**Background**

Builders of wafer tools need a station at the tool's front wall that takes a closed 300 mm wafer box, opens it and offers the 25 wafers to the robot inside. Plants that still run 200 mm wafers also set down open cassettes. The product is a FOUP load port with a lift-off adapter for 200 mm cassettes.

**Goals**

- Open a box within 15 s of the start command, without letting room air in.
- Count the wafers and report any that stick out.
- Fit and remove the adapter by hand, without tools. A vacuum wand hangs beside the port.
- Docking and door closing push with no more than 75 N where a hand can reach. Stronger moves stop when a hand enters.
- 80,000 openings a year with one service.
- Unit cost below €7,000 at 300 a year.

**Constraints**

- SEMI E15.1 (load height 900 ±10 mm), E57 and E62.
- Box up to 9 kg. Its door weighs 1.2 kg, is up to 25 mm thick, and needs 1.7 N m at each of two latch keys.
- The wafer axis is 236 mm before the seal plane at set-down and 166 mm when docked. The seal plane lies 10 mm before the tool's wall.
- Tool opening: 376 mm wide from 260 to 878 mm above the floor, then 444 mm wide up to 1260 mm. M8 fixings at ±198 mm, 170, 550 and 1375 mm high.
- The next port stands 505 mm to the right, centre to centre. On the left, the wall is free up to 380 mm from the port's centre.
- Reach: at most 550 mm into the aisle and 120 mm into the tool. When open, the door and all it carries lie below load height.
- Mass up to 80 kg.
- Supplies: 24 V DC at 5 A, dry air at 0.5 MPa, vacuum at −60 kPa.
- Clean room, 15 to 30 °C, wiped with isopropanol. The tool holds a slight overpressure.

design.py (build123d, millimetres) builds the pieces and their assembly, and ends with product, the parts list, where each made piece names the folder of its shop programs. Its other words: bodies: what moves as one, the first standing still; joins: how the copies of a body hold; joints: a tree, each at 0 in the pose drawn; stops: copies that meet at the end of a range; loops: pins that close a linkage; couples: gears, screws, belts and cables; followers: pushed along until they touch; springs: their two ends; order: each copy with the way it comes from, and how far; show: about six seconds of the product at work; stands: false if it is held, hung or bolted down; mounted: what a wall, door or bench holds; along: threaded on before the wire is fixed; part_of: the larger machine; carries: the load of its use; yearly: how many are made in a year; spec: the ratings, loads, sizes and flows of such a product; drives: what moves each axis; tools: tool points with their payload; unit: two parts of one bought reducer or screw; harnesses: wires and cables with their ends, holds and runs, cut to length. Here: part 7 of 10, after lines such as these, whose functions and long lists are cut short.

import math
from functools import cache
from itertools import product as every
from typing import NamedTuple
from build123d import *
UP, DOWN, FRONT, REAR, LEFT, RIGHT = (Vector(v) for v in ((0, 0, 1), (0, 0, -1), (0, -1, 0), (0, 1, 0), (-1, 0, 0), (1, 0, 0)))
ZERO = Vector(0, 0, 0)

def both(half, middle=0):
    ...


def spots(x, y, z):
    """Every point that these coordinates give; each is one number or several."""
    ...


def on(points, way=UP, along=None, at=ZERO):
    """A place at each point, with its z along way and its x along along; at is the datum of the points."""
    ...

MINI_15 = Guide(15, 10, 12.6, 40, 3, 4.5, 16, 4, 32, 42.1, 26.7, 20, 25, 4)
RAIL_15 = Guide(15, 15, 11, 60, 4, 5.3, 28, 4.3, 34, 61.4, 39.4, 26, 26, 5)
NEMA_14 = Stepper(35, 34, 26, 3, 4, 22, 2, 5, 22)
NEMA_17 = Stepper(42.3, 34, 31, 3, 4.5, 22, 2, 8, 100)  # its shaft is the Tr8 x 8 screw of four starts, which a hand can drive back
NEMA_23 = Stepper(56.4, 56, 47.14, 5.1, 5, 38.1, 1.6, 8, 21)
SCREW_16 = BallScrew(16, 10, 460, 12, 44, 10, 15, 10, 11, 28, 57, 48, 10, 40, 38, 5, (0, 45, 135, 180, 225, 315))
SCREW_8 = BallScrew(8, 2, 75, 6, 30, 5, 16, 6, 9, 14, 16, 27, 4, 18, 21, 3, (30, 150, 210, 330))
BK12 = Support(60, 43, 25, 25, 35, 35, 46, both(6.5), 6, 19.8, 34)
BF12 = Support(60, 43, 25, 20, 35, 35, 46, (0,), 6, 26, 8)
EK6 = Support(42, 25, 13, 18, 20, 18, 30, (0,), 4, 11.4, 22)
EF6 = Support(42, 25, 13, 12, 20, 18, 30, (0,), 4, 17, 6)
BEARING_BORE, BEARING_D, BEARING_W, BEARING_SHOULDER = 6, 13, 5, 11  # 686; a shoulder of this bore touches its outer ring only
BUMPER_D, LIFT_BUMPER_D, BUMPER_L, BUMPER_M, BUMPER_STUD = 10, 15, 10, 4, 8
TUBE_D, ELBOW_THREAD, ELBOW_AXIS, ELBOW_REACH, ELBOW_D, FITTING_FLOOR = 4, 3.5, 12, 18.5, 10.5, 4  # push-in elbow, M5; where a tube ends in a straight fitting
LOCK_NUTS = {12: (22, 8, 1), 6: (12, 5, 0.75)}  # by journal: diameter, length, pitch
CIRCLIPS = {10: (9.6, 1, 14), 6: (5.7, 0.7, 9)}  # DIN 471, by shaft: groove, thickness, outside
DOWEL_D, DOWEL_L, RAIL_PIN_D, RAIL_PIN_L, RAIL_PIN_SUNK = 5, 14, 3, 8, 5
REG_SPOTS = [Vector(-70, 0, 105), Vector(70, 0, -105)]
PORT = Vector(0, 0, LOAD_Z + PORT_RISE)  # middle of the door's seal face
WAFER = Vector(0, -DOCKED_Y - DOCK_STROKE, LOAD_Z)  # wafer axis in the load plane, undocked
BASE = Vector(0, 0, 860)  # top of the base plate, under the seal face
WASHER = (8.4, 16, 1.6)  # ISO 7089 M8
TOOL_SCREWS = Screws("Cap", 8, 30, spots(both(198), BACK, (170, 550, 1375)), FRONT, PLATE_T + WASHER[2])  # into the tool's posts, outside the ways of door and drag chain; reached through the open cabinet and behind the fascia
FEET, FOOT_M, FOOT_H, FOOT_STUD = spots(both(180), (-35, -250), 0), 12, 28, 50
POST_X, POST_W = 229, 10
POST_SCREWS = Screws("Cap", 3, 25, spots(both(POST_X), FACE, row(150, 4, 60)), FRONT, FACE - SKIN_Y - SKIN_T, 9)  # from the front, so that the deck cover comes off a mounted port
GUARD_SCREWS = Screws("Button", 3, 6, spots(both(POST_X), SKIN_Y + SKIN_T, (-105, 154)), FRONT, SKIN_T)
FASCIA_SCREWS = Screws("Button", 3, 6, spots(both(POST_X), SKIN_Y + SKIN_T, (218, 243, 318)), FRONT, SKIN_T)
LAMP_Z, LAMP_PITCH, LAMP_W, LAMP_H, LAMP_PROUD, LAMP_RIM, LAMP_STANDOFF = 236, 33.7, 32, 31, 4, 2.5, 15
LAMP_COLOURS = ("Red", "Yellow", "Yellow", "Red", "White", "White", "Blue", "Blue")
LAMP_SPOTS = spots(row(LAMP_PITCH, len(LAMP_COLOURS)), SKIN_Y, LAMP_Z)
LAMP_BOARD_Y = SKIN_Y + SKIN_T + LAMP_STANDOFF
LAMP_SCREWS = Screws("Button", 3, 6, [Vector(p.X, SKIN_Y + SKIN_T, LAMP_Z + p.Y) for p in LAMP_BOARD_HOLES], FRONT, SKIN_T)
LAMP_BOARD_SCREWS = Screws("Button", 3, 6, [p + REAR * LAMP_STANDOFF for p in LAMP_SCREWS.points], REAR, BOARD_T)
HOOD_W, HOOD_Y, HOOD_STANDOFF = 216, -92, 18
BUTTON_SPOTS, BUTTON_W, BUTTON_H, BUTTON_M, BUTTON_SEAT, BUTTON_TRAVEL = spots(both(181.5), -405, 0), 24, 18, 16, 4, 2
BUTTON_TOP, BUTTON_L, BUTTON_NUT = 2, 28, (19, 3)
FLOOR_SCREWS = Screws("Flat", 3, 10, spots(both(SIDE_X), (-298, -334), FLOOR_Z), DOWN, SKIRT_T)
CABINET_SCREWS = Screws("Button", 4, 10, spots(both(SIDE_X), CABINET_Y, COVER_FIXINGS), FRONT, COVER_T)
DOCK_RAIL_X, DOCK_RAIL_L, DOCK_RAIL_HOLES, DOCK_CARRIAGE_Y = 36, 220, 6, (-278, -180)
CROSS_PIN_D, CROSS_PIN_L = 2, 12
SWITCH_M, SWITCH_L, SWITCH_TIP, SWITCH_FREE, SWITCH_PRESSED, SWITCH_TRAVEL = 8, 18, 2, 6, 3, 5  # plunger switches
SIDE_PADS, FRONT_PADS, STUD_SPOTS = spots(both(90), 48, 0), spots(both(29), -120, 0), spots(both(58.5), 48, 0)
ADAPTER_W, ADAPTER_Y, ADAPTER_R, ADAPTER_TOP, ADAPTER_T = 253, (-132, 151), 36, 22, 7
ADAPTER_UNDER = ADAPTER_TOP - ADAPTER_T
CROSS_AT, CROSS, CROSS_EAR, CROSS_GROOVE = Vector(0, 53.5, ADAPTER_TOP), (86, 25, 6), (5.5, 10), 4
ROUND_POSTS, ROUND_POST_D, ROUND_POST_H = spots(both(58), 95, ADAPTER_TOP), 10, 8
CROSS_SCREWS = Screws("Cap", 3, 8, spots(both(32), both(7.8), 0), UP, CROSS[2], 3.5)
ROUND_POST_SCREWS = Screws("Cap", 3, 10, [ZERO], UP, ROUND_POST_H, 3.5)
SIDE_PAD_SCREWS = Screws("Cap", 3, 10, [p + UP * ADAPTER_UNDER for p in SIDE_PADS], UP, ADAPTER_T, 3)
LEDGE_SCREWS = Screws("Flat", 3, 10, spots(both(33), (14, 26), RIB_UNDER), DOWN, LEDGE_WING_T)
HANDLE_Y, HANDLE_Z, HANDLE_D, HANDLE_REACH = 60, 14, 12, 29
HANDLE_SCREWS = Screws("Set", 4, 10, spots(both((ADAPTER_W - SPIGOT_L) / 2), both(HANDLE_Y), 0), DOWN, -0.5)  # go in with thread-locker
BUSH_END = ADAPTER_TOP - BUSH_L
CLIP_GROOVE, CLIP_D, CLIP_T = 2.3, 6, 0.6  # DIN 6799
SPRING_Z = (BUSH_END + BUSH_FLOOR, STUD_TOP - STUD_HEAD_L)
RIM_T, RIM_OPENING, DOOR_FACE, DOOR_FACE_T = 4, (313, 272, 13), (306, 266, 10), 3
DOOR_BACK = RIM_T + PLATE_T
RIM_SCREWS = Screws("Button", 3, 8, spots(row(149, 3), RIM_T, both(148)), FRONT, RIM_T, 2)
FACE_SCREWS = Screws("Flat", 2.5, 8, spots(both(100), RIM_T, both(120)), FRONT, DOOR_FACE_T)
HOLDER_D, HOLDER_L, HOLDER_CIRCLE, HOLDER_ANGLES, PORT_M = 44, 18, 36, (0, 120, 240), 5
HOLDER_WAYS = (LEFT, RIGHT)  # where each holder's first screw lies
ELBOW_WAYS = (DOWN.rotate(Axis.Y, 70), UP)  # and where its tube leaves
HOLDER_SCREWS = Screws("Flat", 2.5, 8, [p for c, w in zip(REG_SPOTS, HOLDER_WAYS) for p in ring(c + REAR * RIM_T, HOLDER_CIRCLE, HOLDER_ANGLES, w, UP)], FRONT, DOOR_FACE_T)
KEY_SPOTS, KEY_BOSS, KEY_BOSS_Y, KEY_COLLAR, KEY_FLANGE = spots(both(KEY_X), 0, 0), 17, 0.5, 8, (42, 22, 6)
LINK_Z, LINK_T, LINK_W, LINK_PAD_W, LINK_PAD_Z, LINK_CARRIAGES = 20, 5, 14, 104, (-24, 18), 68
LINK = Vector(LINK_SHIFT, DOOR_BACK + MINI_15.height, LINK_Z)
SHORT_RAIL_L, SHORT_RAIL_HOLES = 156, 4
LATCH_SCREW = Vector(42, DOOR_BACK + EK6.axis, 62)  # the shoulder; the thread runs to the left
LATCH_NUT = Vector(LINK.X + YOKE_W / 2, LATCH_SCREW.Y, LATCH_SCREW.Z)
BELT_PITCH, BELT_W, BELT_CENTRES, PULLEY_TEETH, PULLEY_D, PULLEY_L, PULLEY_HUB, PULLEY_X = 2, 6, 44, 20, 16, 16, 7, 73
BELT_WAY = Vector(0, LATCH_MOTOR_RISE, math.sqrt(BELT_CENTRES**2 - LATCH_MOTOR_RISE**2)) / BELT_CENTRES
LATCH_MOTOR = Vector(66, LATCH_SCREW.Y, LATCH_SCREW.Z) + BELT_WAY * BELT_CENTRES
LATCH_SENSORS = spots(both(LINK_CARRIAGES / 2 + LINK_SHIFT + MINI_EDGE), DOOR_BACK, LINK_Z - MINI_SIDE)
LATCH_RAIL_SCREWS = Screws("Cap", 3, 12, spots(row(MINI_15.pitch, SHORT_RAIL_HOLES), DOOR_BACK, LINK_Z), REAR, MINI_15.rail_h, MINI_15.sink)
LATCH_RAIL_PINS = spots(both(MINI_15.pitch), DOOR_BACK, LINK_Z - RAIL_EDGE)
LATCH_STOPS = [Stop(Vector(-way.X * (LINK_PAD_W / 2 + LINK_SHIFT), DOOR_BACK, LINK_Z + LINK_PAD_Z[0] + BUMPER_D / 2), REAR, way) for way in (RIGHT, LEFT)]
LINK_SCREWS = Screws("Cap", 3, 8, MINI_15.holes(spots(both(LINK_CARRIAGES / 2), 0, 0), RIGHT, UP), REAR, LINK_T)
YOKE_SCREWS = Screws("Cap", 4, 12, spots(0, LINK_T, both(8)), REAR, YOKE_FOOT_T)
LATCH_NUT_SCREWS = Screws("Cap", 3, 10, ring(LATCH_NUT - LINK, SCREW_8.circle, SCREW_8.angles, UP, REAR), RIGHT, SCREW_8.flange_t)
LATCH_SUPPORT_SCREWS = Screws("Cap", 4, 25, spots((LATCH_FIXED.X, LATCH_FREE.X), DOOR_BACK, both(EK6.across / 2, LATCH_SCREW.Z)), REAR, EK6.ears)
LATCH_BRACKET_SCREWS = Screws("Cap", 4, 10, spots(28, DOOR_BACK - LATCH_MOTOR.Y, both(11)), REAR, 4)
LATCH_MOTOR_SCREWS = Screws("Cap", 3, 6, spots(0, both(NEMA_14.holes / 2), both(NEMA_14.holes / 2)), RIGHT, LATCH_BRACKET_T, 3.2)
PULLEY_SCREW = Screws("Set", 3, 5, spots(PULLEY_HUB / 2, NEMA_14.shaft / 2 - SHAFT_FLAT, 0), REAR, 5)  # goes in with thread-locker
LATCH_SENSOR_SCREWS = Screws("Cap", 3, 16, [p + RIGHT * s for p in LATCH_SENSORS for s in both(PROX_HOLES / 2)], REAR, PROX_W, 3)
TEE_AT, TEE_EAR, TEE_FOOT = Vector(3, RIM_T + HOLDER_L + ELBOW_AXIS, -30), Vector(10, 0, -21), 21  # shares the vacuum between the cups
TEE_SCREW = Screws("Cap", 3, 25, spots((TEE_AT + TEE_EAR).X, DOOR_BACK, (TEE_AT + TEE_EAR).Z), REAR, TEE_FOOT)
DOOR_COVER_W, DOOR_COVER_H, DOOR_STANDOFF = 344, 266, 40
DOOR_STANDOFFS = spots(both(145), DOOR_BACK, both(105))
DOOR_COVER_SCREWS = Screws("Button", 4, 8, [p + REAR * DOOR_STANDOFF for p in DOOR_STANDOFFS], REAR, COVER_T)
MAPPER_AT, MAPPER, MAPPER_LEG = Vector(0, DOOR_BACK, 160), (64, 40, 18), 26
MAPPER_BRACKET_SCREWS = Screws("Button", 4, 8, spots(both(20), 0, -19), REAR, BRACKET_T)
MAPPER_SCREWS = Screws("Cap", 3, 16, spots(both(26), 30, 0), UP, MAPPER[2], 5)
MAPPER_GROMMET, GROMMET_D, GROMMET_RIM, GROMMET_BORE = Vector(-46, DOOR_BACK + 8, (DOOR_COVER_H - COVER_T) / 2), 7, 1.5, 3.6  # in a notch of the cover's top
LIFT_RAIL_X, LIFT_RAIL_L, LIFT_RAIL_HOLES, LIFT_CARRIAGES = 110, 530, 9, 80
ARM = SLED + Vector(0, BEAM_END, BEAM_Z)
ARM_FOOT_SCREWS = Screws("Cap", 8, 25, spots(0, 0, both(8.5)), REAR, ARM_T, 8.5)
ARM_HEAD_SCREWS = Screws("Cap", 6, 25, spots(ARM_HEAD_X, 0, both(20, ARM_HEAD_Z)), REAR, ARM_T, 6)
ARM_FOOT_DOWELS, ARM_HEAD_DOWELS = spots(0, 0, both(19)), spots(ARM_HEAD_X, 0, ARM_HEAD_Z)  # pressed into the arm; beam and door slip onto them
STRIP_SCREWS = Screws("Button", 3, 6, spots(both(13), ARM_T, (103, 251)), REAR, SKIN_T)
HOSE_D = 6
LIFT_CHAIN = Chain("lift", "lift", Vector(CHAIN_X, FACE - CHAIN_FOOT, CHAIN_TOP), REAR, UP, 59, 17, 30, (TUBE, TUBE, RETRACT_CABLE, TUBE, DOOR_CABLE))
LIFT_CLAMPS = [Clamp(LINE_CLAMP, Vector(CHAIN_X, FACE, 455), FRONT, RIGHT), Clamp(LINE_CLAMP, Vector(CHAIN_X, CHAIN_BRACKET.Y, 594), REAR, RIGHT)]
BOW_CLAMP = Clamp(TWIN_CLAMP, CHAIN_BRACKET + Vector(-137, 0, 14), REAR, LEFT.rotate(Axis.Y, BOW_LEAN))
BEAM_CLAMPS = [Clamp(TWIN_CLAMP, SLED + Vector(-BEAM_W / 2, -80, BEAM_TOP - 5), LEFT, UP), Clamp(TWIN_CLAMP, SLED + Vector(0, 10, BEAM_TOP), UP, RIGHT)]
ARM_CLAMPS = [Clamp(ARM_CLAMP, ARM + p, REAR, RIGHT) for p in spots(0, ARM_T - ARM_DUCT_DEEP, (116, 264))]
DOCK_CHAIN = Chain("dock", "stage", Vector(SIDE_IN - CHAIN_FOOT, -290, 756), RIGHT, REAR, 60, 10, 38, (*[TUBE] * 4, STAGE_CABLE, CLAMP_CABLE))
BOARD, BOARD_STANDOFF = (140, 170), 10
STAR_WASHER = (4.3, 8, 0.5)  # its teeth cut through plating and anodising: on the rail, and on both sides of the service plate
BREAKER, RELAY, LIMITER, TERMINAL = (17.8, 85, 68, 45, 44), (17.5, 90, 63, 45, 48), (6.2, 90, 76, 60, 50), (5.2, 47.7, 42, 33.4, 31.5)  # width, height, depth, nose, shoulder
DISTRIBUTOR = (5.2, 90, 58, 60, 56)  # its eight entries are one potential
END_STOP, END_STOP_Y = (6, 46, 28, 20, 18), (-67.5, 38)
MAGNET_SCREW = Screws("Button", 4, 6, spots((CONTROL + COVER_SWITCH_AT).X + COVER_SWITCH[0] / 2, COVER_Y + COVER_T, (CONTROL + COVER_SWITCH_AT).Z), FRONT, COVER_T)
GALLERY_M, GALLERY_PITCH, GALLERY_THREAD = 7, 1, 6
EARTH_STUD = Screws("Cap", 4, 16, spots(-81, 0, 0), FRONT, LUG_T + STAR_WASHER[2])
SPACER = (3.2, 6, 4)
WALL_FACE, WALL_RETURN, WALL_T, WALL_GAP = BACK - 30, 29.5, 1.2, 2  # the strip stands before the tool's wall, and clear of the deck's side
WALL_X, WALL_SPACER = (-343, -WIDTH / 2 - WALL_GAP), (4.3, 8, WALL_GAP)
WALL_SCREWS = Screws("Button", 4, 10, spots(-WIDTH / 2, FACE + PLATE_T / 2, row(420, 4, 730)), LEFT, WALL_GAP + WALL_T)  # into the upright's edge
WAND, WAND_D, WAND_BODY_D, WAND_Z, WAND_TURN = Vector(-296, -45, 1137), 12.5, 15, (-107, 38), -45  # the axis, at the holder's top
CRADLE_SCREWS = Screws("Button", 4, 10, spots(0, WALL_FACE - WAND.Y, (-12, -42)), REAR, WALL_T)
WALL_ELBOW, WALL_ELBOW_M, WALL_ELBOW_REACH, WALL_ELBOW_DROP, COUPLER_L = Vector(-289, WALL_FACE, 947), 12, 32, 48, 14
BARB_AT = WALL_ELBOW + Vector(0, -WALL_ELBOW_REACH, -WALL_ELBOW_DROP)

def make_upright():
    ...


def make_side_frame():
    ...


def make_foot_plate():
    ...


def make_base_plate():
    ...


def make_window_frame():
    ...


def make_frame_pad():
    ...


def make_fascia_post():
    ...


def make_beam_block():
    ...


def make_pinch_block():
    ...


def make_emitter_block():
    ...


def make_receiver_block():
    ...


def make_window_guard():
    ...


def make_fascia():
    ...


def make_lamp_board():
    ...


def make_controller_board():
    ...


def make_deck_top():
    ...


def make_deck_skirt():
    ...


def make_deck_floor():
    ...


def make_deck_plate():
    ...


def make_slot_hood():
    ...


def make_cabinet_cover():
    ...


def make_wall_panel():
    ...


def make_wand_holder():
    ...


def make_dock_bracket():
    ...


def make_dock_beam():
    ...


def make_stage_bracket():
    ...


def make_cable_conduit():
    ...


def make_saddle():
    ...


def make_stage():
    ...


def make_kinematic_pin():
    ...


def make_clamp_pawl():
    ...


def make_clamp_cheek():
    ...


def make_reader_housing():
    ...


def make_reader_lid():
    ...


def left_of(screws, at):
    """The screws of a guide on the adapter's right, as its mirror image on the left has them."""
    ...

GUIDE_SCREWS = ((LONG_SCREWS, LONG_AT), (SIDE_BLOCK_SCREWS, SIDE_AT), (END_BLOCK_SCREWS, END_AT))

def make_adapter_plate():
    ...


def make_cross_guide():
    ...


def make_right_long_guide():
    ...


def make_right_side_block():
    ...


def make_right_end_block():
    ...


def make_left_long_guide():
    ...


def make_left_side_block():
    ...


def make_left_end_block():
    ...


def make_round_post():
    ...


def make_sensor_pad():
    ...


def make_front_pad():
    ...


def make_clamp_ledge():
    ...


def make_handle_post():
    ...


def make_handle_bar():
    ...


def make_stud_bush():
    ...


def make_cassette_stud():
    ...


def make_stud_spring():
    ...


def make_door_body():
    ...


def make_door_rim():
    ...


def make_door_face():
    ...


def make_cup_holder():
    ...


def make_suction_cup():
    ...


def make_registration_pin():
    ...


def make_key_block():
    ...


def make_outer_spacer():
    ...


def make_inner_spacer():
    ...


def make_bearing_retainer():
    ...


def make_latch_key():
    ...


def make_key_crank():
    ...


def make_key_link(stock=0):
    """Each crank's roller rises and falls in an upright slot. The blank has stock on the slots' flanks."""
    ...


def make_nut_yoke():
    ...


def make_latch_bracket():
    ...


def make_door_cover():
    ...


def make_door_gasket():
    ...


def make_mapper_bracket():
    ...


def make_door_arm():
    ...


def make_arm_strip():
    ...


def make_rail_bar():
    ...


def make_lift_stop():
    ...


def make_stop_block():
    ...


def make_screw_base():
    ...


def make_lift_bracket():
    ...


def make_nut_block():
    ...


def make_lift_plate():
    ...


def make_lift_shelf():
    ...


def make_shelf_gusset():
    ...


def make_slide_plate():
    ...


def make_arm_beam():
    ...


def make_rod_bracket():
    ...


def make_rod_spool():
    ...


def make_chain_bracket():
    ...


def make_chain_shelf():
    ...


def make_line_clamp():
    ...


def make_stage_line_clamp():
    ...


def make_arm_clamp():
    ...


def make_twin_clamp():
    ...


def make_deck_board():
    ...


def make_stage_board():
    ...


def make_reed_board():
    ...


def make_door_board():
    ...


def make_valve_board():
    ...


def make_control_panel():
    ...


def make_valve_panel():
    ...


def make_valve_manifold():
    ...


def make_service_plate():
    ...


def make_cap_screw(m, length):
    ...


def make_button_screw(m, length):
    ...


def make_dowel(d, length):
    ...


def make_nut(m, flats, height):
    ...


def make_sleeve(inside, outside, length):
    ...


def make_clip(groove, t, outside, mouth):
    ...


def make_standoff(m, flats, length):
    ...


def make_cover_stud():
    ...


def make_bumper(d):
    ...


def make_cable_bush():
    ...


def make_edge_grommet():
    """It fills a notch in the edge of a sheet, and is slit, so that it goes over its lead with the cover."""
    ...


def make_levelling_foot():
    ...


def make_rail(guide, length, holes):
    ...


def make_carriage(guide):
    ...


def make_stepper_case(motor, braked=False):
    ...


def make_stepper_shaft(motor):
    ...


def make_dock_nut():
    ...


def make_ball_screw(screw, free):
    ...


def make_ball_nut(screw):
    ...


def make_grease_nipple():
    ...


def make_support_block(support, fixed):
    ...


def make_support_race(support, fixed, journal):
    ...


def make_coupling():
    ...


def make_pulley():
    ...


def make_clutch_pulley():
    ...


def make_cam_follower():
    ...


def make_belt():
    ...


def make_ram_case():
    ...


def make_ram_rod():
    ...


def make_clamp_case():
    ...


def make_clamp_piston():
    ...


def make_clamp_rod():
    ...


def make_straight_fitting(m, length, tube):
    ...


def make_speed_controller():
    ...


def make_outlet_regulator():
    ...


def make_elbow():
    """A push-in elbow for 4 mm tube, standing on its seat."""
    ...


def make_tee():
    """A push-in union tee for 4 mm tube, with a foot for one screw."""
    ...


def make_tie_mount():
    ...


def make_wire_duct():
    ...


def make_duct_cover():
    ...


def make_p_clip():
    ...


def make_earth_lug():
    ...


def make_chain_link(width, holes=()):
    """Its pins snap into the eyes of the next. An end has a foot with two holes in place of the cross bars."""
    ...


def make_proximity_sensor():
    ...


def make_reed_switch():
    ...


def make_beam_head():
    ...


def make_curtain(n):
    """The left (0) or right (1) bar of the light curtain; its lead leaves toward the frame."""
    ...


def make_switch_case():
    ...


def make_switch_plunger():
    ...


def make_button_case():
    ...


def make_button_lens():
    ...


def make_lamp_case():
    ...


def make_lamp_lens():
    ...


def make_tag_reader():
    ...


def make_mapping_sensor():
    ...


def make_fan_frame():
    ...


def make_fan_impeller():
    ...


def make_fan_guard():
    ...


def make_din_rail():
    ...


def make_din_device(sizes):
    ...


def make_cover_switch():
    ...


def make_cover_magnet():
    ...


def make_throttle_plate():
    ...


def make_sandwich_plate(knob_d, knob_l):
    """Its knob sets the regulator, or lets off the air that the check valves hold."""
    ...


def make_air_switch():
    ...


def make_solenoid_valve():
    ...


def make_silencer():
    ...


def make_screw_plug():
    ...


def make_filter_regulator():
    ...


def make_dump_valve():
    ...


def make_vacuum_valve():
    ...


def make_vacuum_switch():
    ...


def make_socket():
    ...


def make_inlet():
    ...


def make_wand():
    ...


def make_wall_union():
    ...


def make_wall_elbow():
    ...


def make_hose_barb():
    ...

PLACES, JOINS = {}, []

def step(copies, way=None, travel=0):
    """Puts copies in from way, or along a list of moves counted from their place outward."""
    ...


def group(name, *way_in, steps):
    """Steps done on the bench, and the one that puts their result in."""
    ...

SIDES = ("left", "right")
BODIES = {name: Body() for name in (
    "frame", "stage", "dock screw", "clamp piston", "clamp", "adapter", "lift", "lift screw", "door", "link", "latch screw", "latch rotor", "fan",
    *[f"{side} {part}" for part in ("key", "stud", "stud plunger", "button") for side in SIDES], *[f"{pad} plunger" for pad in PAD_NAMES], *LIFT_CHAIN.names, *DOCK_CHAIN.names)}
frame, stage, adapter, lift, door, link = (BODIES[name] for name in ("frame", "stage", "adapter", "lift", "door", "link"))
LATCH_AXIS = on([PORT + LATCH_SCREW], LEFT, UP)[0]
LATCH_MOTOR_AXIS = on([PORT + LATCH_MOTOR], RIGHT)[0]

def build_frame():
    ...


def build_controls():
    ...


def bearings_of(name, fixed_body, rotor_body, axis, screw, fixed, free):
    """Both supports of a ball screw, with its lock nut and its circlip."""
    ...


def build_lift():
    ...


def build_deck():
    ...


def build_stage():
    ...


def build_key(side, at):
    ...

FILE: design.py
def build_door():
    spindle, rotor_body = BODIES["latch screw"], BODIES["latch rotor"]
    pulleys = [PORT + Vector(PULLEY_X, p.Y, p.Z) for p in (LATCH_SCREW, LATCH_MOTOR)]
    holder_backs = [PORT + p + REAR * (RIM_T + HOLDER_L) for p in REG_SPOTS]
    return [
        *group("door", REAR, 60, steps=[
            door.put("Door body", PORT),
            *group("door face", FRONT, 25, steps=[
                door.put("Door face", PORT),
                door.put("Cup holder", [place for p, way in zip(REG_SPOTS, HOLDER_WAYS) for place in on([p + REAR * RIM_T], FRONT, way, PORT)], REAR, 20),
                door.screw(HOLDER_SCREWS, PORT)]),
            door.screw(FACE_SCREWS, PORT),
            door.put("Door rim", PORT, FRONT, 20),
            door.screw(RIM_SCREWS, PORT),
            door.put("Suction cup", on(REG_SPOTS, FRONT, at=PORT + REAR * RIM_T), FRONT, 15),
            door.put("Registration pin", on(REG_SPOTS, FRONT, at=PORT), FRONT, 20),
            door.put("Elbow", [place for at, way in zip(holder_backs, ELBOW_WAYS) for place in on([at], REAR, way)], REAR, 10),
            door.rail_pins("Door body", LATCH_RAIL_PINS, REAR, PORT),
            door.put("Short rail", on(spots(0, DOOR_BACK, LINK_Z), REAR, at=PORT), REAR, 20),
            door.screw(LATCH_RAIL_SCREWS, PORT),
            *[link.put("Carriage", on(spots(x, DOOR_BACK, LINK_Z), REAR, at=PORT), RIGHT, 120) for x in both(LINK_CARRIAGES / 2, LINK.X)],
            door.put("Proximity sensor", on(LATCH_SENSORS, REAR, LEFT, PORT), REAR, 20),
            door.screw(LATCH_SENSOR_SCREWS, PORT),
            *door.end_stops(LATCH_STOPS, PORT),
            *[s for side, at in zip(SIDES, KEY_SPOTS) for s in build_key(side, PORT + at)],
            link.put("Key link", PORT + LINK, REAR, 20),
            link.screw(LINK_SCREWS, PORT + LINK),
            *group("latch drive", REAR, 40, steps=[
                step(spindle.add("Latch screw", LATCH_AXIS) + link.add("Latch nut", on([LATCH_NUT], LEFT, UP, PORT))),
                link.put("Nut yoke", PORT + LINK, LEFT, 80),
                link.screw(LATCH_NUT_SCREWS, PORT + LINK),
                *bearings_of("Latch", door, spindle, LATCH_AXIS, SCREW_8, EK6, EF6)]),
            door.screw(LATCH_SUPPORT_SCREWS, PORT),
            link.screw(YOKE_SCREWS, PORT + LINK),
            *group("latch motor", REAR, 40, steps=[
                door.put("Latch bracket", PORT + LATCH_MOTOR),
                step(door.add("Latch motor case", LATCH_MOTOR_AXIS) + rotor_body.add("Latch motor shaft", LATCH_MOTOR_AXIS), LEFT, 30),
                door.screw(LATCH_MOTOR_SCREWS, PORT + LATCH_MOTOR)]),
            door.screw(LATCH_BRACKET_SCREWS, PORT + LATCH_MOTOR),
            *[s for name, body, at in zip(("Pulley", "Clutch pulley"), (spindle, rotor_body), pulleys) for s in (body.put(name, on([at], RIGHT), RIGHT, 20), body.screw(PULLEY_SCREW, at))],
            {"put": door.add("Belt", on([pulleys[0] + RIGHT * (PULLEY_HUB + PULLEY_L) / 2], RIGHT, BELT_WAY)), "in_place": "wound"},  # endless: it is slipped over both pulleys with the motor slid in
            *door.junction("Door body"),
            door.put("Tee", PORT + TEE_AT, REAR, 30),
            door.screw(TEE_SCREW, PORT),
            *door.hold("Door body"),
            door.put("Mapper bracket", PORT + MAPPER_AT, REAR, 20),
            door.screw(MAPPER_BRACKET_SCREWS, PORT + MAPPER_AT),
            door.put("Mapping sensor", PORT + MAPPER_AT, UP, 20),
            door.screw(MAPPER_SCREWS, PORT + MAPPER_AT),
            *group("arm", REAR, 20, steps=[
                door.put("Door arm", ARM),
                door.put("Base dowel", on(ARM_FOOT_DOWELS + ARM_HEAD_DOWELS, REAR, at=ARM + FRONT * DOWEL_L / 2), FRONT, 15, ("Door arm-1", "press"))]),
            door.screw(ARM_HEAD_SCREWS, ARM),
            door.put("Door standoff", on(DOOR_STANDOFFS, REAR, at=PORT), REAR, 10),
            door.put("Door gasket", PORT, REAR, 60, ("Door body-1", "glue"))]),
        door.screw(ARM_FOOT_SCREWS, ARM),
        *frame.clamp(LIFT_CLAMPS[0], FRONT * 35, RIGHT * 100, FRONT * 450),
        *lift.clamp(LIFT_CLAMPS[1], DOWN * 60, RIGHT * 100, FRONT * 420),
        *lift.clamp(BOW_CLAMP, RIGHT * 35, FRONT * 420),
        *door.clamp(BEAM_CLAMPS[0], FRONT * 160, DOWN * 40, FRONT * 220),
        *door.clamp(BEAM_CLAMPS[1], UP * 52, LEFT * 75, FRONT * 130, LEFT * 25, DOWN * 110, FRONT * 340),
        *[s for clamp in ARM_CLAMPS for s in door.clamp(clamp)],
        door.put("Arm strip", ARM, REAR, 20),
        door.screw(STRIP_SCREWS, ARM),
        *group("door cover", REAR, 50, steps=[
            door.put("Door cover", PORT),
            door.put("Edge grommet", PORT + MAPPER_GROMMET, FRONT, 15, ("Door cover-1", "glue"))]),
        door.screw(DOOR_COVER_SCREWS, PORT),
    ]


def bolt_to_tool(side):
    screws, way_out = TOOL_SCREWS._replace(points=[p for p in TOOL_SCREWS.points if p.dot(side) > 0]), (side * -68, DOWN * 50, FRONT * 300)
    return [frame.put("Washer", on(screws.heads(WASHER[2]), FRONT), [FRONT * screws.length, *way_out]), frame.screw(screws, then=way_out, hosted=True)]


def build_skin():
    lamps = on(LAMP_SPOTS, FRONT, at=PORT)
    union = on([WALL_ELBOW], FRONT)
    JOINS.extend([f"Lamp case-{n}", "Lamp board-1", "solder"] for n in range(1, len(lamps) + 1))
    return [
        frame.put("Wall spacer", on(WALL_SCREWS.points, LEFT), LEFT, 10),
        frame.put("Wall panel", ZERO, LEFT, 20),
        frame.screw(WALL_SCREWS, then=[REAR * 60]),  # from behind, before the port goes to the tool
        frame.put("Wand holder", WAND, FRONT, 20),
        frame.screw(CRADLE_SCREWS, WAND),
        step(frame.add("Wall union", union) + frame.add("Wall elbow", union) + frame.add("Hose barb", on([BARB_AT], DOWN)), FRONT, 20),
        frame.put("Union nut", on([WALL_ELBOW + REAR * WALL_T], REAR), REAR, 15),
        *[s for way in (LEFT, RIGHT) for s in bolt_to_tool(way)],
        frame.put("Fascia post", on(spots(both(POST_X), 0, 0), at=PORT), FRONT, 20),
        frame.screw(POST_SCREWS, PORT),
        *group("fascia", FRONT, 40, steps=[
            frame.put("Fascia", PORT),
            *[step(frame.add("Lamp case", place) + frame.add(f"{colour} lens", place), FRONT, 25) for colour, place in zip(LAMP_COLOURS, lamps)],
            frame.put("Lamp standoff", on(LAMP_SCREWS.points, REAR, at=PORT), REAR, 25),
            frame.screw(LAMP_SCREWS, PORT),
            frame.put("Lamp board", on(spots(0, LAMP_BOARD_Y, LAMP_Z), REAR, at=PORT), REAR, 20),
            frame.screw(LAMP_BOARD_SCREWS, PORT)]),
        frame.screw(FASCIA_SCREWS, PORT),
        frame.put("Window guard", PORT, FRONT, 40),
        frame.screw(GUARD_SCREWS, PORT),
        frame.put("Deck floor", BASE, DOWN, 20),
        frame.screw(FLOOR_SCREWS, BASE),
        *group("cabinet cover", FRONT, 500, steps=[
            frame.put("Cabinet cover", ZERO),
            frame.put("Cover magnet", on(MAGNET_SCREW.points, REAR), REAR, 300),
            frame.screw(MAGNET_SCREW)]),
        frame.screw(CABINET_SCREWS),
        frame.put("Wand", WAND, UP, 130, ("Wand holder-1", "rests")),
    ]


def build_handle(n, way):
    posts = [place for y, along in zip(both(HANDLE_Y), (REAR, FRONT)) for place in on([way * ADAPTER_W / 2 + Vector(0, y, HANDLE_Z)], way, along, WAFER)]
    return group(f"handle {n}", way, 20, steps=[
        adapter.put("Handle bar", on([way * (ADAPTER_W / 2 + HANDLE_REACH) + UP * HANDLE_Z], REAR, way, WAFER)),
        *[adapter.put("Handle post", place, end, 15, (f"Handle bar-{n}", "weld")) for place, end in zip(posts, (FRONT, REAR))]])

def build_adapter():
    return group("adapter", UP, 60, steps=[
        adapter.put("Adapter plate", WAFER),
        *build_handle(1, LEFT),
        *build_handle(2, RIGHT),
        adapter.screw(HANDLE_SCREWS, WAFER),
        adapter.put("Clamp ledge", WAFER, DOWN, 15),
        adapter.screw(LEDGE_SCREWS, WAFER),
        adapter.put("Front pad", on(FRONT_PADS, at=WAFER + UP * ADAPTER_UNDER), DOWN, 10, ("Adapter plate-1", "press")),
        adapter.put("Sensor pad", on(SIDE_PADS, at=WAFER + UP * ADAPTER_UNDER), DOWN, 10),
        adapter.screw(SIDE_PAD_SCREWS, WAFER),
        adapter.put("Stud bush", on(STUD_SPOTS, at=WAFER + UP * ADAPTER_TOP), UP, 20, ("Adapter plate-1", "press")),
        adapter.put("Stud spring", on(STUD_SPOTS, at=WAFER + UP * SPRING_Z[0]), UP, 20),
        *[s for side, at in zip(SIDES, STUD_SPOTS) for s in (
            BODIES[f"{side} stud"].put("Cassette stud", WAFER + at, UP, 25),
            BODIES[f"{side} stud"].put("Stud clip", on([at], DOWN, FRONT, WAFER + UP * BUSH_END), REAR, 8))],
        adapter.put("Cross guide", WAFER + CROSS_AT, UP, 15),
        adapter.screw(CROSS_SCREWS, WAFER + CROSS_AT),
        adapter.put("Round post", on(ROUND_POSTS, at=WAFER), UP, 15),
        adapter.screw(ROUND_POST_SCREWS, *[WAFER + at for at in ROUND_POSTS]),
        *[s for name, (screws, at) in zip(("long guide", "side block", "end block"), GUIDE_SCREWS) for s in (
            adapter.put(f"Right {name}", WAFER + at, UP, 15),
            adapter.screw(screws, WAFER + at),
            adapter.put(f"Left {name}", WAFER + at + LEFT * 2 * at.X, UP, 15),
            adapter.screw(left_of(screws, at), WAFER))]])


ORDER = [s for build in (build_frame, build_controls, build_lift, build_deck, build_stage, build_door, build_skin, build_adapter) for s in build()]
JOINS.append(["Coupling-1", "Lift motor shaft-1", "clamp"])


@cache
def piece(make, *sizes):
    """One shape for all the copies of a piece."""
    return make(*sizes)


if __name__ == "__main__":
    assembly = Compound(children=[
        *[place * piece(make_foot_plate) for place in PLACES["Foot plate"]],  # Foot plate
        *[place * piece(make_side_frame) for place in PLACES["Side frame"]],  # Side frame
        *[place * piece(make_levelling_foot) for place in PLACES["Levelling foot"]],  # Levelling foot
        *[place * piece(make_nut, FOOT_M, 18, 10.8) for place in PLACES["Foot nut"]],  # Foot nut
        *[place * piece(make_upright) for place in PLACES["Upright"]],  # Upright
        *[place * piece(make_dowel, DOWEL_D, DOWEL_L) for place in PLACES["Base dowel"]],  # Base dowel
        *[place * piece(make_dowel, RAIL_PIN_D, RAIL_PIN_L) for place in PLACES["Rail pin"]],  # Rail pin
        *[place * piece(make_tie_mount) for place in PLACES["Tie mount"]],  # Tie mount
        *[place * piece(make_wire_duct) for place in PLACES["Wire duct"]],  # Wire duct
        *[place * piece(make_duct_cover) for place in PLACES["Duct cover"]],  # Duct cover
        *[place * piece(make_edge_grommet) for place in PLACES["Edge grommet"]],  # Edge grommet
        *[place * piece(make_chain_shelf) for place in PLACES["Chain shelf"]],  # Chain shelf
        *[place * piece(make_p_clip) for place in PLACES["P-clip"]],  # P-clip
        *[place * piece(make_line_clamp) for place in PLACES["Line clamp"]],  # Line clamp
        *[place * piece(make_stage_line_clamp) for place in PLACES["Stage line clamp"]],  # Stage line clamp
        *[place * piece(make_base_plate) for place in PLACES["Base plate"]],  # Base plate
        *[place * piece(make_window_frame) for place in PLACES["Window frame"]],  # Window frame
        *[place * piece(make_frame_pad) for place in PLACES["Frame pad"]],  # Frame pad
        *[place * piece(make_control_panel) for place in PLACES["Control panel"]],  # Control panel
        *[place * piece(make_standoff, 3, 5.5, BOARD_STANDOFF) for place in PLACES["Board standoff"]],  # Board standoff
        *[place * piece(make_controller_board) for place in PLACES["Controller board"]],  # Controller board
        *[place * piece(make_din_rail) for place in PLACES["DIN rail"]],  # DIN rail
        *[place * piece(make_din_device, BREAKER) for place in PLACES["Breaker"]],  # Breaker
        *[place * piece(make_din_device, RELAY) for place in PLACES["Stop relay"]],  # Stop relay
        *[place * piece(make_din_device, RELAY) for place in PLACES["Curtain relay"]],  # Curtain relay
        *[place * piece(make_din_device, DISTRIBUTOR) for place in PLACES["Distribution terminal"]],  # Distribution terminal
        *[place * piece(make_din_device, LIMITER) for place in PLACES["Inrush limiter"]],  # Inrush limiter
        *[place * piece(make_din_device, TERMINAL) for place in PLACES["Terminal"]],  # Terminal
        *[place * piece(make_din_device, TERMINAL) for place in PLACES["Earth terminal"]],  # Earth terminal
        *[place * piece(make_din_device, END_STOP) for place in PLACES["End stop"]],  # End stop
        *[place * piece(make_cover_switch) for place in PLACES["Cover switch"]],  # Cover switch
        *[place * piece(make_valve_panel) for place in PLACES["Valve panel"]],  # Valve panel
        *[place * piece(make_valve_manifold) for place in PLACES["Valve manifold"]],  # Valve manifold
        *[place * piece(make_screw_plug) for place in PLACES["Screw plug"]],  # Screw plug
        *[place * piece(make_silencer) for place in PLACES["Silencer"]],  # Silencer
        *[place * piece(make_straight_fitting, GALLERY_M, GALLERY_THREAD, HOSE_D) for place in PLACES["Supply fitting"]],  # Supply fitting
        *[place * piece(make_throttle_plate) for place in PLACES["Throttle plate"]],  # Throttle plate
        *[place * piece(make_sandwich_plate, 5, 4) for place in PLACES["Check plate"]],  # Check plate
        *[place * piece(make_sandwich_plate, 12, 24) for place in PLACES["Regulator plate"]],  # Regulator plate
        *[place * piece(make_outlet_regulator) for place in PLACES["Outlet regulator"]],  # Outlet regulator
        *[place * piece(make_air_switch) for place in PLACES["Air switch"]],  # Air switch
        *[place * piece(make_dump_valve) for place in PLACES["Dump valve"]],  # Dump valve
        *[place * piece(make_solenoid_valve) for place in PLACES["Solenoid valve"]],  # Solenoid valve
        *[place * piece(make_filter_regulator) for place in PLACES["Filter regulator"]],  # Filter regulator
        *[place * piece(make_vacuum_valve) for place in PLACES["Vacuum valve"]],  # Vacuum valve
        *[place * piece(make_vacuum_switch) for place in PLACES["Vacuum switch"]],  # Vacuum switch
        *[place * piece(make_service_plate) for place in PLACES["Service plate"]],  # Service plate
        *[place * piece(make_earth_lug) for place in PLACES["Earth lug"]],  # Earth lug
        *[place * piece(make_nut, EARTH_STUD.m, 7, 3.2) for place in PLACES["Earth nut"]],  # Earth nut
        *[place * piece(make_socket) for place in PLACES["Power socket"]],  # Power socket
        *[place * piece(make_socket) for place in PLACES["Stop socket"]],  # Stop socket
        *[place * piece(make_socket) for place in PLACES["Host socket"]],  # Host socket
        *[place * piece(make_sleeve, *STAR_WASHER) for place in PLACES["Star washer"]],  # Star washer
        *[place * piece(make_inlet) for place in PLACES["Inlet"]],  # Inlet
        *[place * piece(make_fan_frame) for place in PLACES["Fan frame"]],  # Fan frame
        *[place * piece(make_fan_impeller) for place in PLACES["Fan impeller"]],  # Fan impeller
        *[place * piece(make_fan_guard) for place in PLACES["Fan guard"]],  # Fan guard
        *[place * piece(make_chain_link, LIFT_CHAIN.width, LIFT_CHAIN.holes) for place in PLACES["Chain end"]],  # Chain end
        *[place * piece(make_chain_link, DOCK_CHAIN.width, DOCK_CHAIN.holes) for place in PLACES["Wide chain end"]],  # Wide chain end
        *[place * piece(make_chain_link, LIFT_CHAIN.width) for place in PLACES["Chain link"]],  # Chain link
        *[place * piece(make_chain_link, DOCK_CHAIN.width) for place in PLACES["Wide chain link"]],  # Wide chain link
        *[place * piece(make_ball_screw, SCREW_16, BF12) for place in PLACES["Lift screw"]],  # Lift screw
        *[place * piece(make_ball_nut, SCREW_16) for place in PLACES["Lift nut"]],  # Lift nut
        *[place * piece(make_grease_nipple) for place in PLACES["Grease nipple"]],  # Grease nipple
        *[place * piece(make_nut_block) for place in PLACES["Nut block"]],  # Nut block
        *[place * piece(make_support_block, BK12, True) for place in PLACES["Lift fixed block"]],  # Lift fixed block
        *[place * piece(make_support_race, BK12, True, SCREW_16.journal) for place in PLACES["Lift fixed bearing"]],  # Lift fixed bearing
        *[place * piece(make_sleeve, SCREW_16.journal, *LOCK_NUTS[SCREW_16.journal][:2]) for place in PLACES["Lift lock nut"]],  # Lift lock nut
        *[place * piece(make_support_block, BF12, False) for place in PLACES["Lift free block"]],  # Lift free block
        *[place * piece(make_support_race, BF12, False, SCREW_16.tail) for place in PLACES["Lift free bearing"]],  # Lift free bearing
        *[place * piece(make_clip, *CIRCLIPS[SCREW_16.tail], 1) for place in PLACES["Lift circlip"]],  # Lift circlip
        *[place * piece(make_screw_base) for place in PLACES["Screw base"]],  # Screw base
        *[place * piece(make_coupling) for place in PLACES["Coupling"]],  # Coupling
        *[place * piece(make_lift_bracket) for place in PLACES["Lift bracket"]],  # Lift bracket
        *[place * piece(make_stepper_case, NEMA_23, True) for place in PLACES["Lift motor case"]],  # Lift motor case
        *[place * piece(make_stepper_shaft, NEMA_23) for place in PLACES["Lift motor shaft"]],  # Lift motor shaft
        *[place * piece(make_rail_bar) for place in PLACES["Rail bar"]],  # Rail bar
        *[place * piece(make_rail, RAIL_15, LIFT_RAIL_L, LIFT_RAIL_HOLES) for place in PLACES["Lift rail"]],  # Lift rail
        *[place * piece(make_carriage, RAIL_15) for place in PLACES["Lift carriage"]],  # Lift carriage
        *[place * piece(make_lift_stop) for place in PLACES["Lift stop"]],  # Lift stop
        *[place * piece(make_bumper, LIFT_BUMPER_D) for place in PLACES["Lift bumper"]],  # Lift bumper
        *[place * piece(make_proximity_sensor) for place in PLACES["Proximity sensor"]],  # Proximity sensor
        *[place * piece(make_lift_plate) for place in PLACES["Lift plate"]],  # Lift plate
        *[place * piece(make_lift_shelf) for place in PLACES["Lift shelf"]],  # Lift shelf
        *[place * piece(make_shelf_gusset) for place in PLACES["Shelf gusset"]],  # Shelf gusset
        *[place * piece(make_rail, MINI_15, SHORT_RAIL_L, SHORT_RAIL_HOLES) for place in PLACES["Short rail"]],  # Short rail
        *[place * piece(make_carriage, MINI_15) for place in PLACES["Carriage"]],  # Carriage
        *[place * piece(make_stop_block) for place in PLACES["Stop block"]],  # Stop block
        *[place * piece(make_bumper, BUMPER_D) for place in PLACES["Bumper"]],  # Bumper
        *[place * piece(make_slide_plate) for place in PLACES["Slide plate"]],  # Slide plate
        *[place * piece(make_arm_beam) for place in PLACES["Arm beam"]],  # Arm beam
        *[place * piece(make_twin_clamp) for place in PLACES["Twin clamp"]],  # Twin clamp
        *[place * piece(make_arm_clamp) for place in PLACES["Arm clamp"]],  # Arm clamp
        *[place * piece(make_ram_case) for place in PLACES["Retract cylinder"]],  # Retract cylinder
        *[place * piece(make_ram_rod) for place in PLACES["Retract rod"]],  # Retract rod
        *[place * piece(make_reed_switch) for place in PLACES["Retract switch"]],  # Retract switch
        *[place * piece(make_rod_spool) for place in PLACES["Rod spool"]],  # Rod spool
        *[place * piece(make_speed_controller) for place in PLACES["Speed controller"]],  # Speed controller
        *[place * piece(make_straight_fitting, PORT_M, ELBOW_THREAD, TUBE_D) for place in PLACES["Straight fitting"]],  # Straight fitting
        *[place * piece(make_rod_bracket) for place in PLACES["Rod bracket"]],  # Rod bracket
        *[place * piece(make_chain_bracket) for place in PLACES["Chain bracket"]],  # Chain bracket
        *[place * piece(make_rail, MINI_15, DOCK_RAIL_L, DOCK_RAIL_HOLES) for place in PLACES["Dock rail"]],  # Dock rail
        *[place * piece(make_stepper_case, NEMA_17) for place in PLACES["Dock motor case"]],  # Dock motor case
        *[place * piece(make_stepper_shaft, NEMA_17) for place in PLACES["Dock screw"]],  # Dock screw
        *[place * piece(make_dock_nut) for place in PLACES["Dock nut"]],  # Dock nut
        *[place * piece(make_dock_bracket) for place in PLACES["Dock bracket"]],  # Dock bracket
        *[place * piece(make_dock_beam) for place in PLACES["Dock beam"]],  # Dock beam
        *[place * piece(make_stage_bracket) for place in PLACES["Stage bracket"]],  # Stage bracket
        *[place * piece(make_cable_conduit) for place in PLACES["Cable conduit"]],  # Cable conduit
        *[place * piece(make_saddle) for place in PLACES["Saddle"]],  # Saddle
        *[place * piece(make_clamp_case) for place in PLACES["Clamp cylinder"]],  # Clamp cylinder
        *[place * piece(make_clamp_piston) for place in PLACES["Clamp piston"]],  # Clamp piston
        *[place * piece(make_clamp_rod) for place in PLACES["Clamp rod"]],  # Clamp rod
        *[place * piece(make_reed_switch) for place in PLACES["Clamp switch"]],  # Clamp switch
        *[place * piece(make_beam_block) for place in PLACES["Beam block"]],  # Beam block
        *[place * piece(make_beam_head) for place in PLACES["Beam head"]],  # Beam head
        *[place * piece(make_curtain, 0) for place in PLACES["Curtain receiver"]],  # Curtain receiver
        *[place * piece(make_curtain, 1) for place in PLACES["Curtain emitter"]],  # Curtain emitter
        *[place * piece(make_deck_board) for place in PLACES["Deck board"]],  # Deck board
        *[place * piece(make_stage_board) for place in PLACES["Stage board"]],  # Stage board
        *[place * piece(make_reed_board) for place in PLACES["Reed board"]],  # Reed board
        *[place * piece(make_door_board) for place in PLACES["Door board"]],  # Door board
        *[place * piece(make_valve_board) for place in PLACES["Valve board"]],  # Valve board
        *[place * piece(make_sleeve, *SPACER) for place in PLACES["Board spacer"]],  # Board spacer
        *[place * piece(make_pinch_block) for place in PLACES["Pinch block"]],  # Pinch block
        *[place * piece(make_emitter_block) for place in PLACES["Emitter block"]],  # Emitter block
        *[place * piece(make_receiver_block) for place in PLACES["Receiver block"]],  # Receiver block
        *[place * piece(make_button_case) for place in PLACES["Button case"]],  # Button case
        *[place * piece(make_button_lens) for place in PLACES["Button lens"]],  # Button lens
        *[place * piece(make_nut, BUTTON_M, *BUTTON_NUT) for place in PLACES["Button nut"]],  # Button nut
        *[place * piece(make_deck_top) for place in PLACES["Deck top"]],  # Deck top
        *[place * piece(make_deck_skirt) for place in PLACES["Deck skirt"]],  # Deck skirt
        *[place * piece(make_cable_bush) for place in PLACES["Cable bush"]],  # Cable bush
        *[place * piece(make_deck_plate) for place in PLACES["Deck plate"]],  # Deck plate
        *[place * piece(make_standoff, 3, 5.5, HOOD_STANDOFF) for place in PLACES["Hood standoff"]],  # Hood standoff
        *[place * piece(make_slot_hood) for place in PLACES["Slot hood"]],  # Slot hood
        *[place * piece(make_stage) for place in PLACES["Stage"]],  # Stage
        *[place * piece(make_kinematic_pin) for place in PLACES["Kinematic pin"]],  # Kinematic pin
        *[place * piece(make_clamp_cheek) for place in PLACES["Clamp cheek"]],  # Clamp cheek
        *[place * piece(make_sleeve, SWITCH_M + 0.2, SWITCH_M + 2.5, SWITCH_FREE - SWITCH_PRESSED) for place in PLACES["Switch spacer"]],  # Switch spacer
        *[place * piece(make_switch_case) for place in PLACES["Switch case"]],  # Switch case
        *[place * piece(make_switch_plunger) for place in PLACES["Switch plunger"]],  # Switch plunger
        *[place * piece(make_reader_housing) for place in PLACES["Reader housing"]],  # Reader housing
        *[place * piece(make_reader_lid) for place in PLACES["Reader lid"]],  # Reader lid
        *[place * piece(make_tag_reader) for place in PLACES["Tag reader"]],  # Tag reader
        *[place * piece(make_clamp_pawl) for place in PLACES["Clamp pawl"]],  # Clamp pawl
        *[place * piece(make_sleeve, CROSS_PIN_D / 2, CROSS_PIN_D, CROSS_PIN_L) for place in PLACES["Cross pin"]],  # Cross pin
        *[place * piece(make_door_body) for place in PLACES["Door body"]],  # Door body
        *[place * piece(make_door_face) for place in PLACES["Door face"]],  # Door face
        *[place * piece(make_cup_holder) for place in PLACES["Cup holder"]],  # Cup holder
        *[place * piece(make_door_rim) for place in PLACES["Door rim"]],  # Door rim
        *[place * piece(make_suction_cup) for place in PLACES["Suction cup"]],  # Suction cup
        *[place * piece(make_registration_pin) for place in PLACES["Registration pin"]],  # Registration pin
        *[place * piece(make_tee) for place in PLACES["Tee"]],  # Tee
        *[place * piece(make_elbow) for place in PLACES["Elbow"]],  # Elbow
        *[place * piece(make_key_block) for place in PLACES["Key block"]],  # Key block
        *[place * piece(make_sleeve, 8.6, BEARING_D, BEARING_W) for place in PLACES["Key bearing outer"]],  # Key bearing outer
        *[place * piece(make_sleeve, BEARING_BORE, 8.2, BEARING_W) for place in PLACES["Key bearing inner"]],  # Key bearing inner
        *[place * piece(make_outer_spacer) for place in PLACES["Outer spacer"]],  # Outer spacer
        *[place * piece(make_inner_spacer) for place in PLACES["Inner spacer"]],  # Inner spacer
        *[place * piece(make_bearing_retainer) for place in PLACES["Bearing retainer"]],  # Bearing retainer
        *[place * piece(make_latch_key) for place in PLACES["Latch key"]],  # Latch key
        *[place * piece(make_key_crank) for place in PLACES["Key crank"]],  # Key crank
        *[place * piece(make_key_link) for place in PLACES["Key link"]],  # Key link
        *[place * piece(make_ball_screw, SCREW_8, EF6) for place in PLACES["Latch screw"]],  # Latch screw
        *[place * piece(make_ball_nut, SCREW_8) for place in PLACES["Latch nut"]],  # Latch nut
        *[place * piece(make_nut_yoke) for place in PLACES["Nut yoke"]],  # Nut yoke
        *[place * piece(make_support_block, EK6, True) for place in PLACES["Latch fixed block"]],  # Latch fixed block
        *[place * piece(make_support_race, EK6, True, SCREW_8.journal) for place in PLACES["Latch fixed bearing"]],  # Latch fixed bearing
        *[place * piece(make_sleeve, SCREW_8.journal, *LOCK_NUTS[SCREW_8.journal][:2]) for place in PLACES["Latch lock nut"]],  # Latch lock nut
        *[place * piece(make_support_block, EF6, False) for place in PLACES["Latch free block"]],  # Latch free block
        *[place * piece(make_support_race, EF6, False, SCREW_8.tail) for place in PLACES["Latch free bearing"]],  # Latch free bearing
        *[place * piece(make_clip, *CIRCLIPS[SCREW_8.tail], 1) for place in PLACES["Latch circlip"]],  # Latch circlip
        *[place * piece(make_latch_bracket) for place in PLACES["Latch bracket"]],  # Latch bracket
        *[place * piece(make_stepper_case, NEMA_14) for place in PLACES["Latch motor case"]],  # Latch motor case
        *[place * piece(make_stepper_shaft, NEMA_14) for place in PLACES["Latch motor shaft"]],  # Latch motor shaft
        *[place * piece(make_pulley) for place in PLACES["Pulley"]],  # Pulley
        *[place * piece(make_clutch_pulley) for place in PLACES["Clutch pulley"]],  # Clutch pulley
        *[place * piece(make_cam_follower) for place in PLACES["Cam follower"]],  # Cam follower
        *[place * piece(make_belt) for place in PLACES["Belt"]],  # Belt
        *[place * piece(make_mapper_bracket) for place in PLACES["Mapper bracket"]],  # Mapper bracket
        *[place * piece(make_mapping_sensor) for place in PLACES["Mapping sensor"]],  # Mapping sensor
        *[place * piece(make_door_arm) for place in PLACES["Door arm"]],  # Door arm
        *[place * piece(make_arm_strip) for place in PLACES["Arm strip"]],  # Arm strip
        *[place * piece(make_standoff, 4, 7, DOOR_STANDOFF) for place in PLACES["Door standoff"]],  # Door standoff
        *[place * piece(make_door_cover) for place in PLACES["Door cover"]],  # Door cover
        *[place * piece(make_door_gasket) for place in PLACES["Door gasket"]],  # Door gasket
        *[place * piece(make_fascia_post) for place in PLACES["Fascia post"]],  # Fascia post
        *[place * piece(make_window_guard) for place in PLACES["Window guard"]],  # Window guard
        *[place * piece(make_fascia) for place in PLACES["Fascia"]],  # Fascia
        *[place * piece(make_lamp_case) for place in PLACES["Lamp case"]],  # Lamp case
        *[place * piece(make_lamp_lens) for place in PLACES["Red lens"]],  # Red lens
        *[place * piece(make_lamp_lens) for place in PLACES["Yellow lens"]],  # Yellow lens
        *[place * piece(make_lamp_lens) for place in PLACES["White lens"]],  # White lens
        *[place * piece(make_lamp_lens) for place in PLACES["Blue lens"]],  # Blue lens
        *[place * piece(make_nut, 3, 5.5, LAMP_STANDOFF) for place in PLACES["Lamp standoff"]],  # Lamp standoff
        *[place * piece(make_lamp_board) for place in PLACES["Lamp board"]],  # Lamp board
        *[place * piece(make_deck_floor) for place in PLACES["Deck floor"]],  # Deck floor
        *[place * piece(make_cabinet_cover) for place in PLACES["Cabinet cover"]],  # Cabinet cover
        *[place * piece(make_cover_stud) for place in PLACES["Cover stud"]],  # Cover stud
        *[place * piece(make_cover_magnet) for place in PLACES["Cover magnet"]],  # Cover magnet
        *[place * piece(make_wall_panel) for place in PLACES["Wall panel"]],  # Wall panel
        *[place * piece(make_sleeve, *WALL_SPACER) for place in PLACES["Wall spacer"]],  # Wall spacer
        *[place * piece(make_wand_holder) for place in PLACES["Wand holder"]],  # Wand holder
        *[place * piece(make_wall_union) for place in PLACES["Wall union"]],  # Wall union
        *[place * piece(make_wall_elbow) for place in PLACES["Wall elbow"]],  # Wall elbow
        *[place * piece(make_hose_barb) for place in PLACES["Hose barb"]],  # Hose barb
        *[place * piece(make_nut, WALL_ELBOW_M, 18, 6) for place in PLACES["Union nut"]],  # Union nut
        *[place * piece(make_wand) for place in PLACES["Wand"]],  # Wand
        *[place * piece(make_adapter_plate) for place in PLACES["Adapter plate"]],  # Adapter plate
        *[place * piece(make_handle_bar) for place in PLACES["Handle bar"]],  # Handle bar
        *[place * piece(make_handle_post) for place in PLACES["Handle post"]],  # Handle post
        *[place * piece(make_clamp_ledge) for place in PLACES["Clamp ledge"]],  # Clamp ledge
        *[place * piece(make_sensor_pad) for place in PLACES["Sensor pad"]],  # Sensor pad
        *[place * piece(make_front_pad) for place in PLACES["Front pad"]],  # Front pad
        *[place * piece(make_stud_bush) for place in PLACES["Stud bush"]],  # Stud bush
        *[place * piece(make_stud_spring) for place in PLACES["Stud spring"]],  # Stud spring
        *[place * piece(make_cassette_stud) for place in PLACES["Cassette stud"]],  # Cassette stud
        *[place * piece(make_clip, CLIP_GROOVE, CLIP_T, CLIP_D, 1.9) for place in PLACES["Stud clip"]],  # Stud clip
        *[place * piece(make_cross_guide) for place in PLACES["Cross guide"]],  # Cross guide
        *[place * piece(make_round_post) for place in PLACES["Round post"]],  # Round post
        *[place * piece(make_right_long_guide) for place in PLACES["Right long guide"]],  # Right long guide
        *[place * piece(make_left_long_guide) for place in PLACES["Left long guide"]],  # Left long guide
        *[place * piece(make_right_side_block) for place in PLACES["Right side block"]],  # Right side block
        *[place * piece(make_left_side_block) for place in PLACES["Left side block"]],  # Left side block
        *[place * piece(make_right_end_block) for place in PLACES["Right end block"]],  # Right end block
        *[place * piece(make_left_end_block) for place in PLACES["Left end block"]],  # Left end block
        *[place * piece(make_sleeve, *WASHER) for place in PLACES["Washer"]],  # Washer
        *[place * piece(make_button_screw, 3, 6) for place in PLACES["Button screw M3x6"]],  # Button screw M3x6
        *[place * piece(make_button_screw, 3, 8) for place in PLACES["Button screw M3x8"]],  # Button screw M3x8
        *[place * piece(make_button_screw, 3, 10) for place in PLACES["Button screw M3x10"]],  # Button screw M3x10
        *[place * piece(make_button_screw, 4, 5) for place in PLACES["Button screw M4x5"]],  # Button screw M4x5
        *[place * piece(make_button_screw, 4, 6) for place in PLACES["Button screw M4x6"]],  # Button screw M4x6
        *[place * piece(make_button_screw, 4, 8) for place in PLACES["Button screw M4x8"]],  # Button screw M4x8
        *[place * piece(make_button_screw, 4, 10) for place in PLACES["Button screw M4x10"]],  # Button screw M4x10
        *[place * piece(make_cap_screw, 3, 6) for place in PLACES["Cap screw M3x6"]],  # Cap screw M3x6
        *[place * piece(make_cap_screw, 3, 8) for place in PLACES["Cap screw M3x8"]],  # Cap screw M3x8
        *[place * piece(make_cap_screw, 3, 10) for place in PLACES["Cap screw M3x10"]],  # Cap screw M3x10
        *[place * piece(make_cap_screw, 3, 12) for place in PLACES["Cap screw M3x12"]],  # Cap screw M3x12
        *[place * piece(make_cap_screw, 3, 16) for place in PLACES["Cap screw M3x16"]],  # Cap screw M3x16
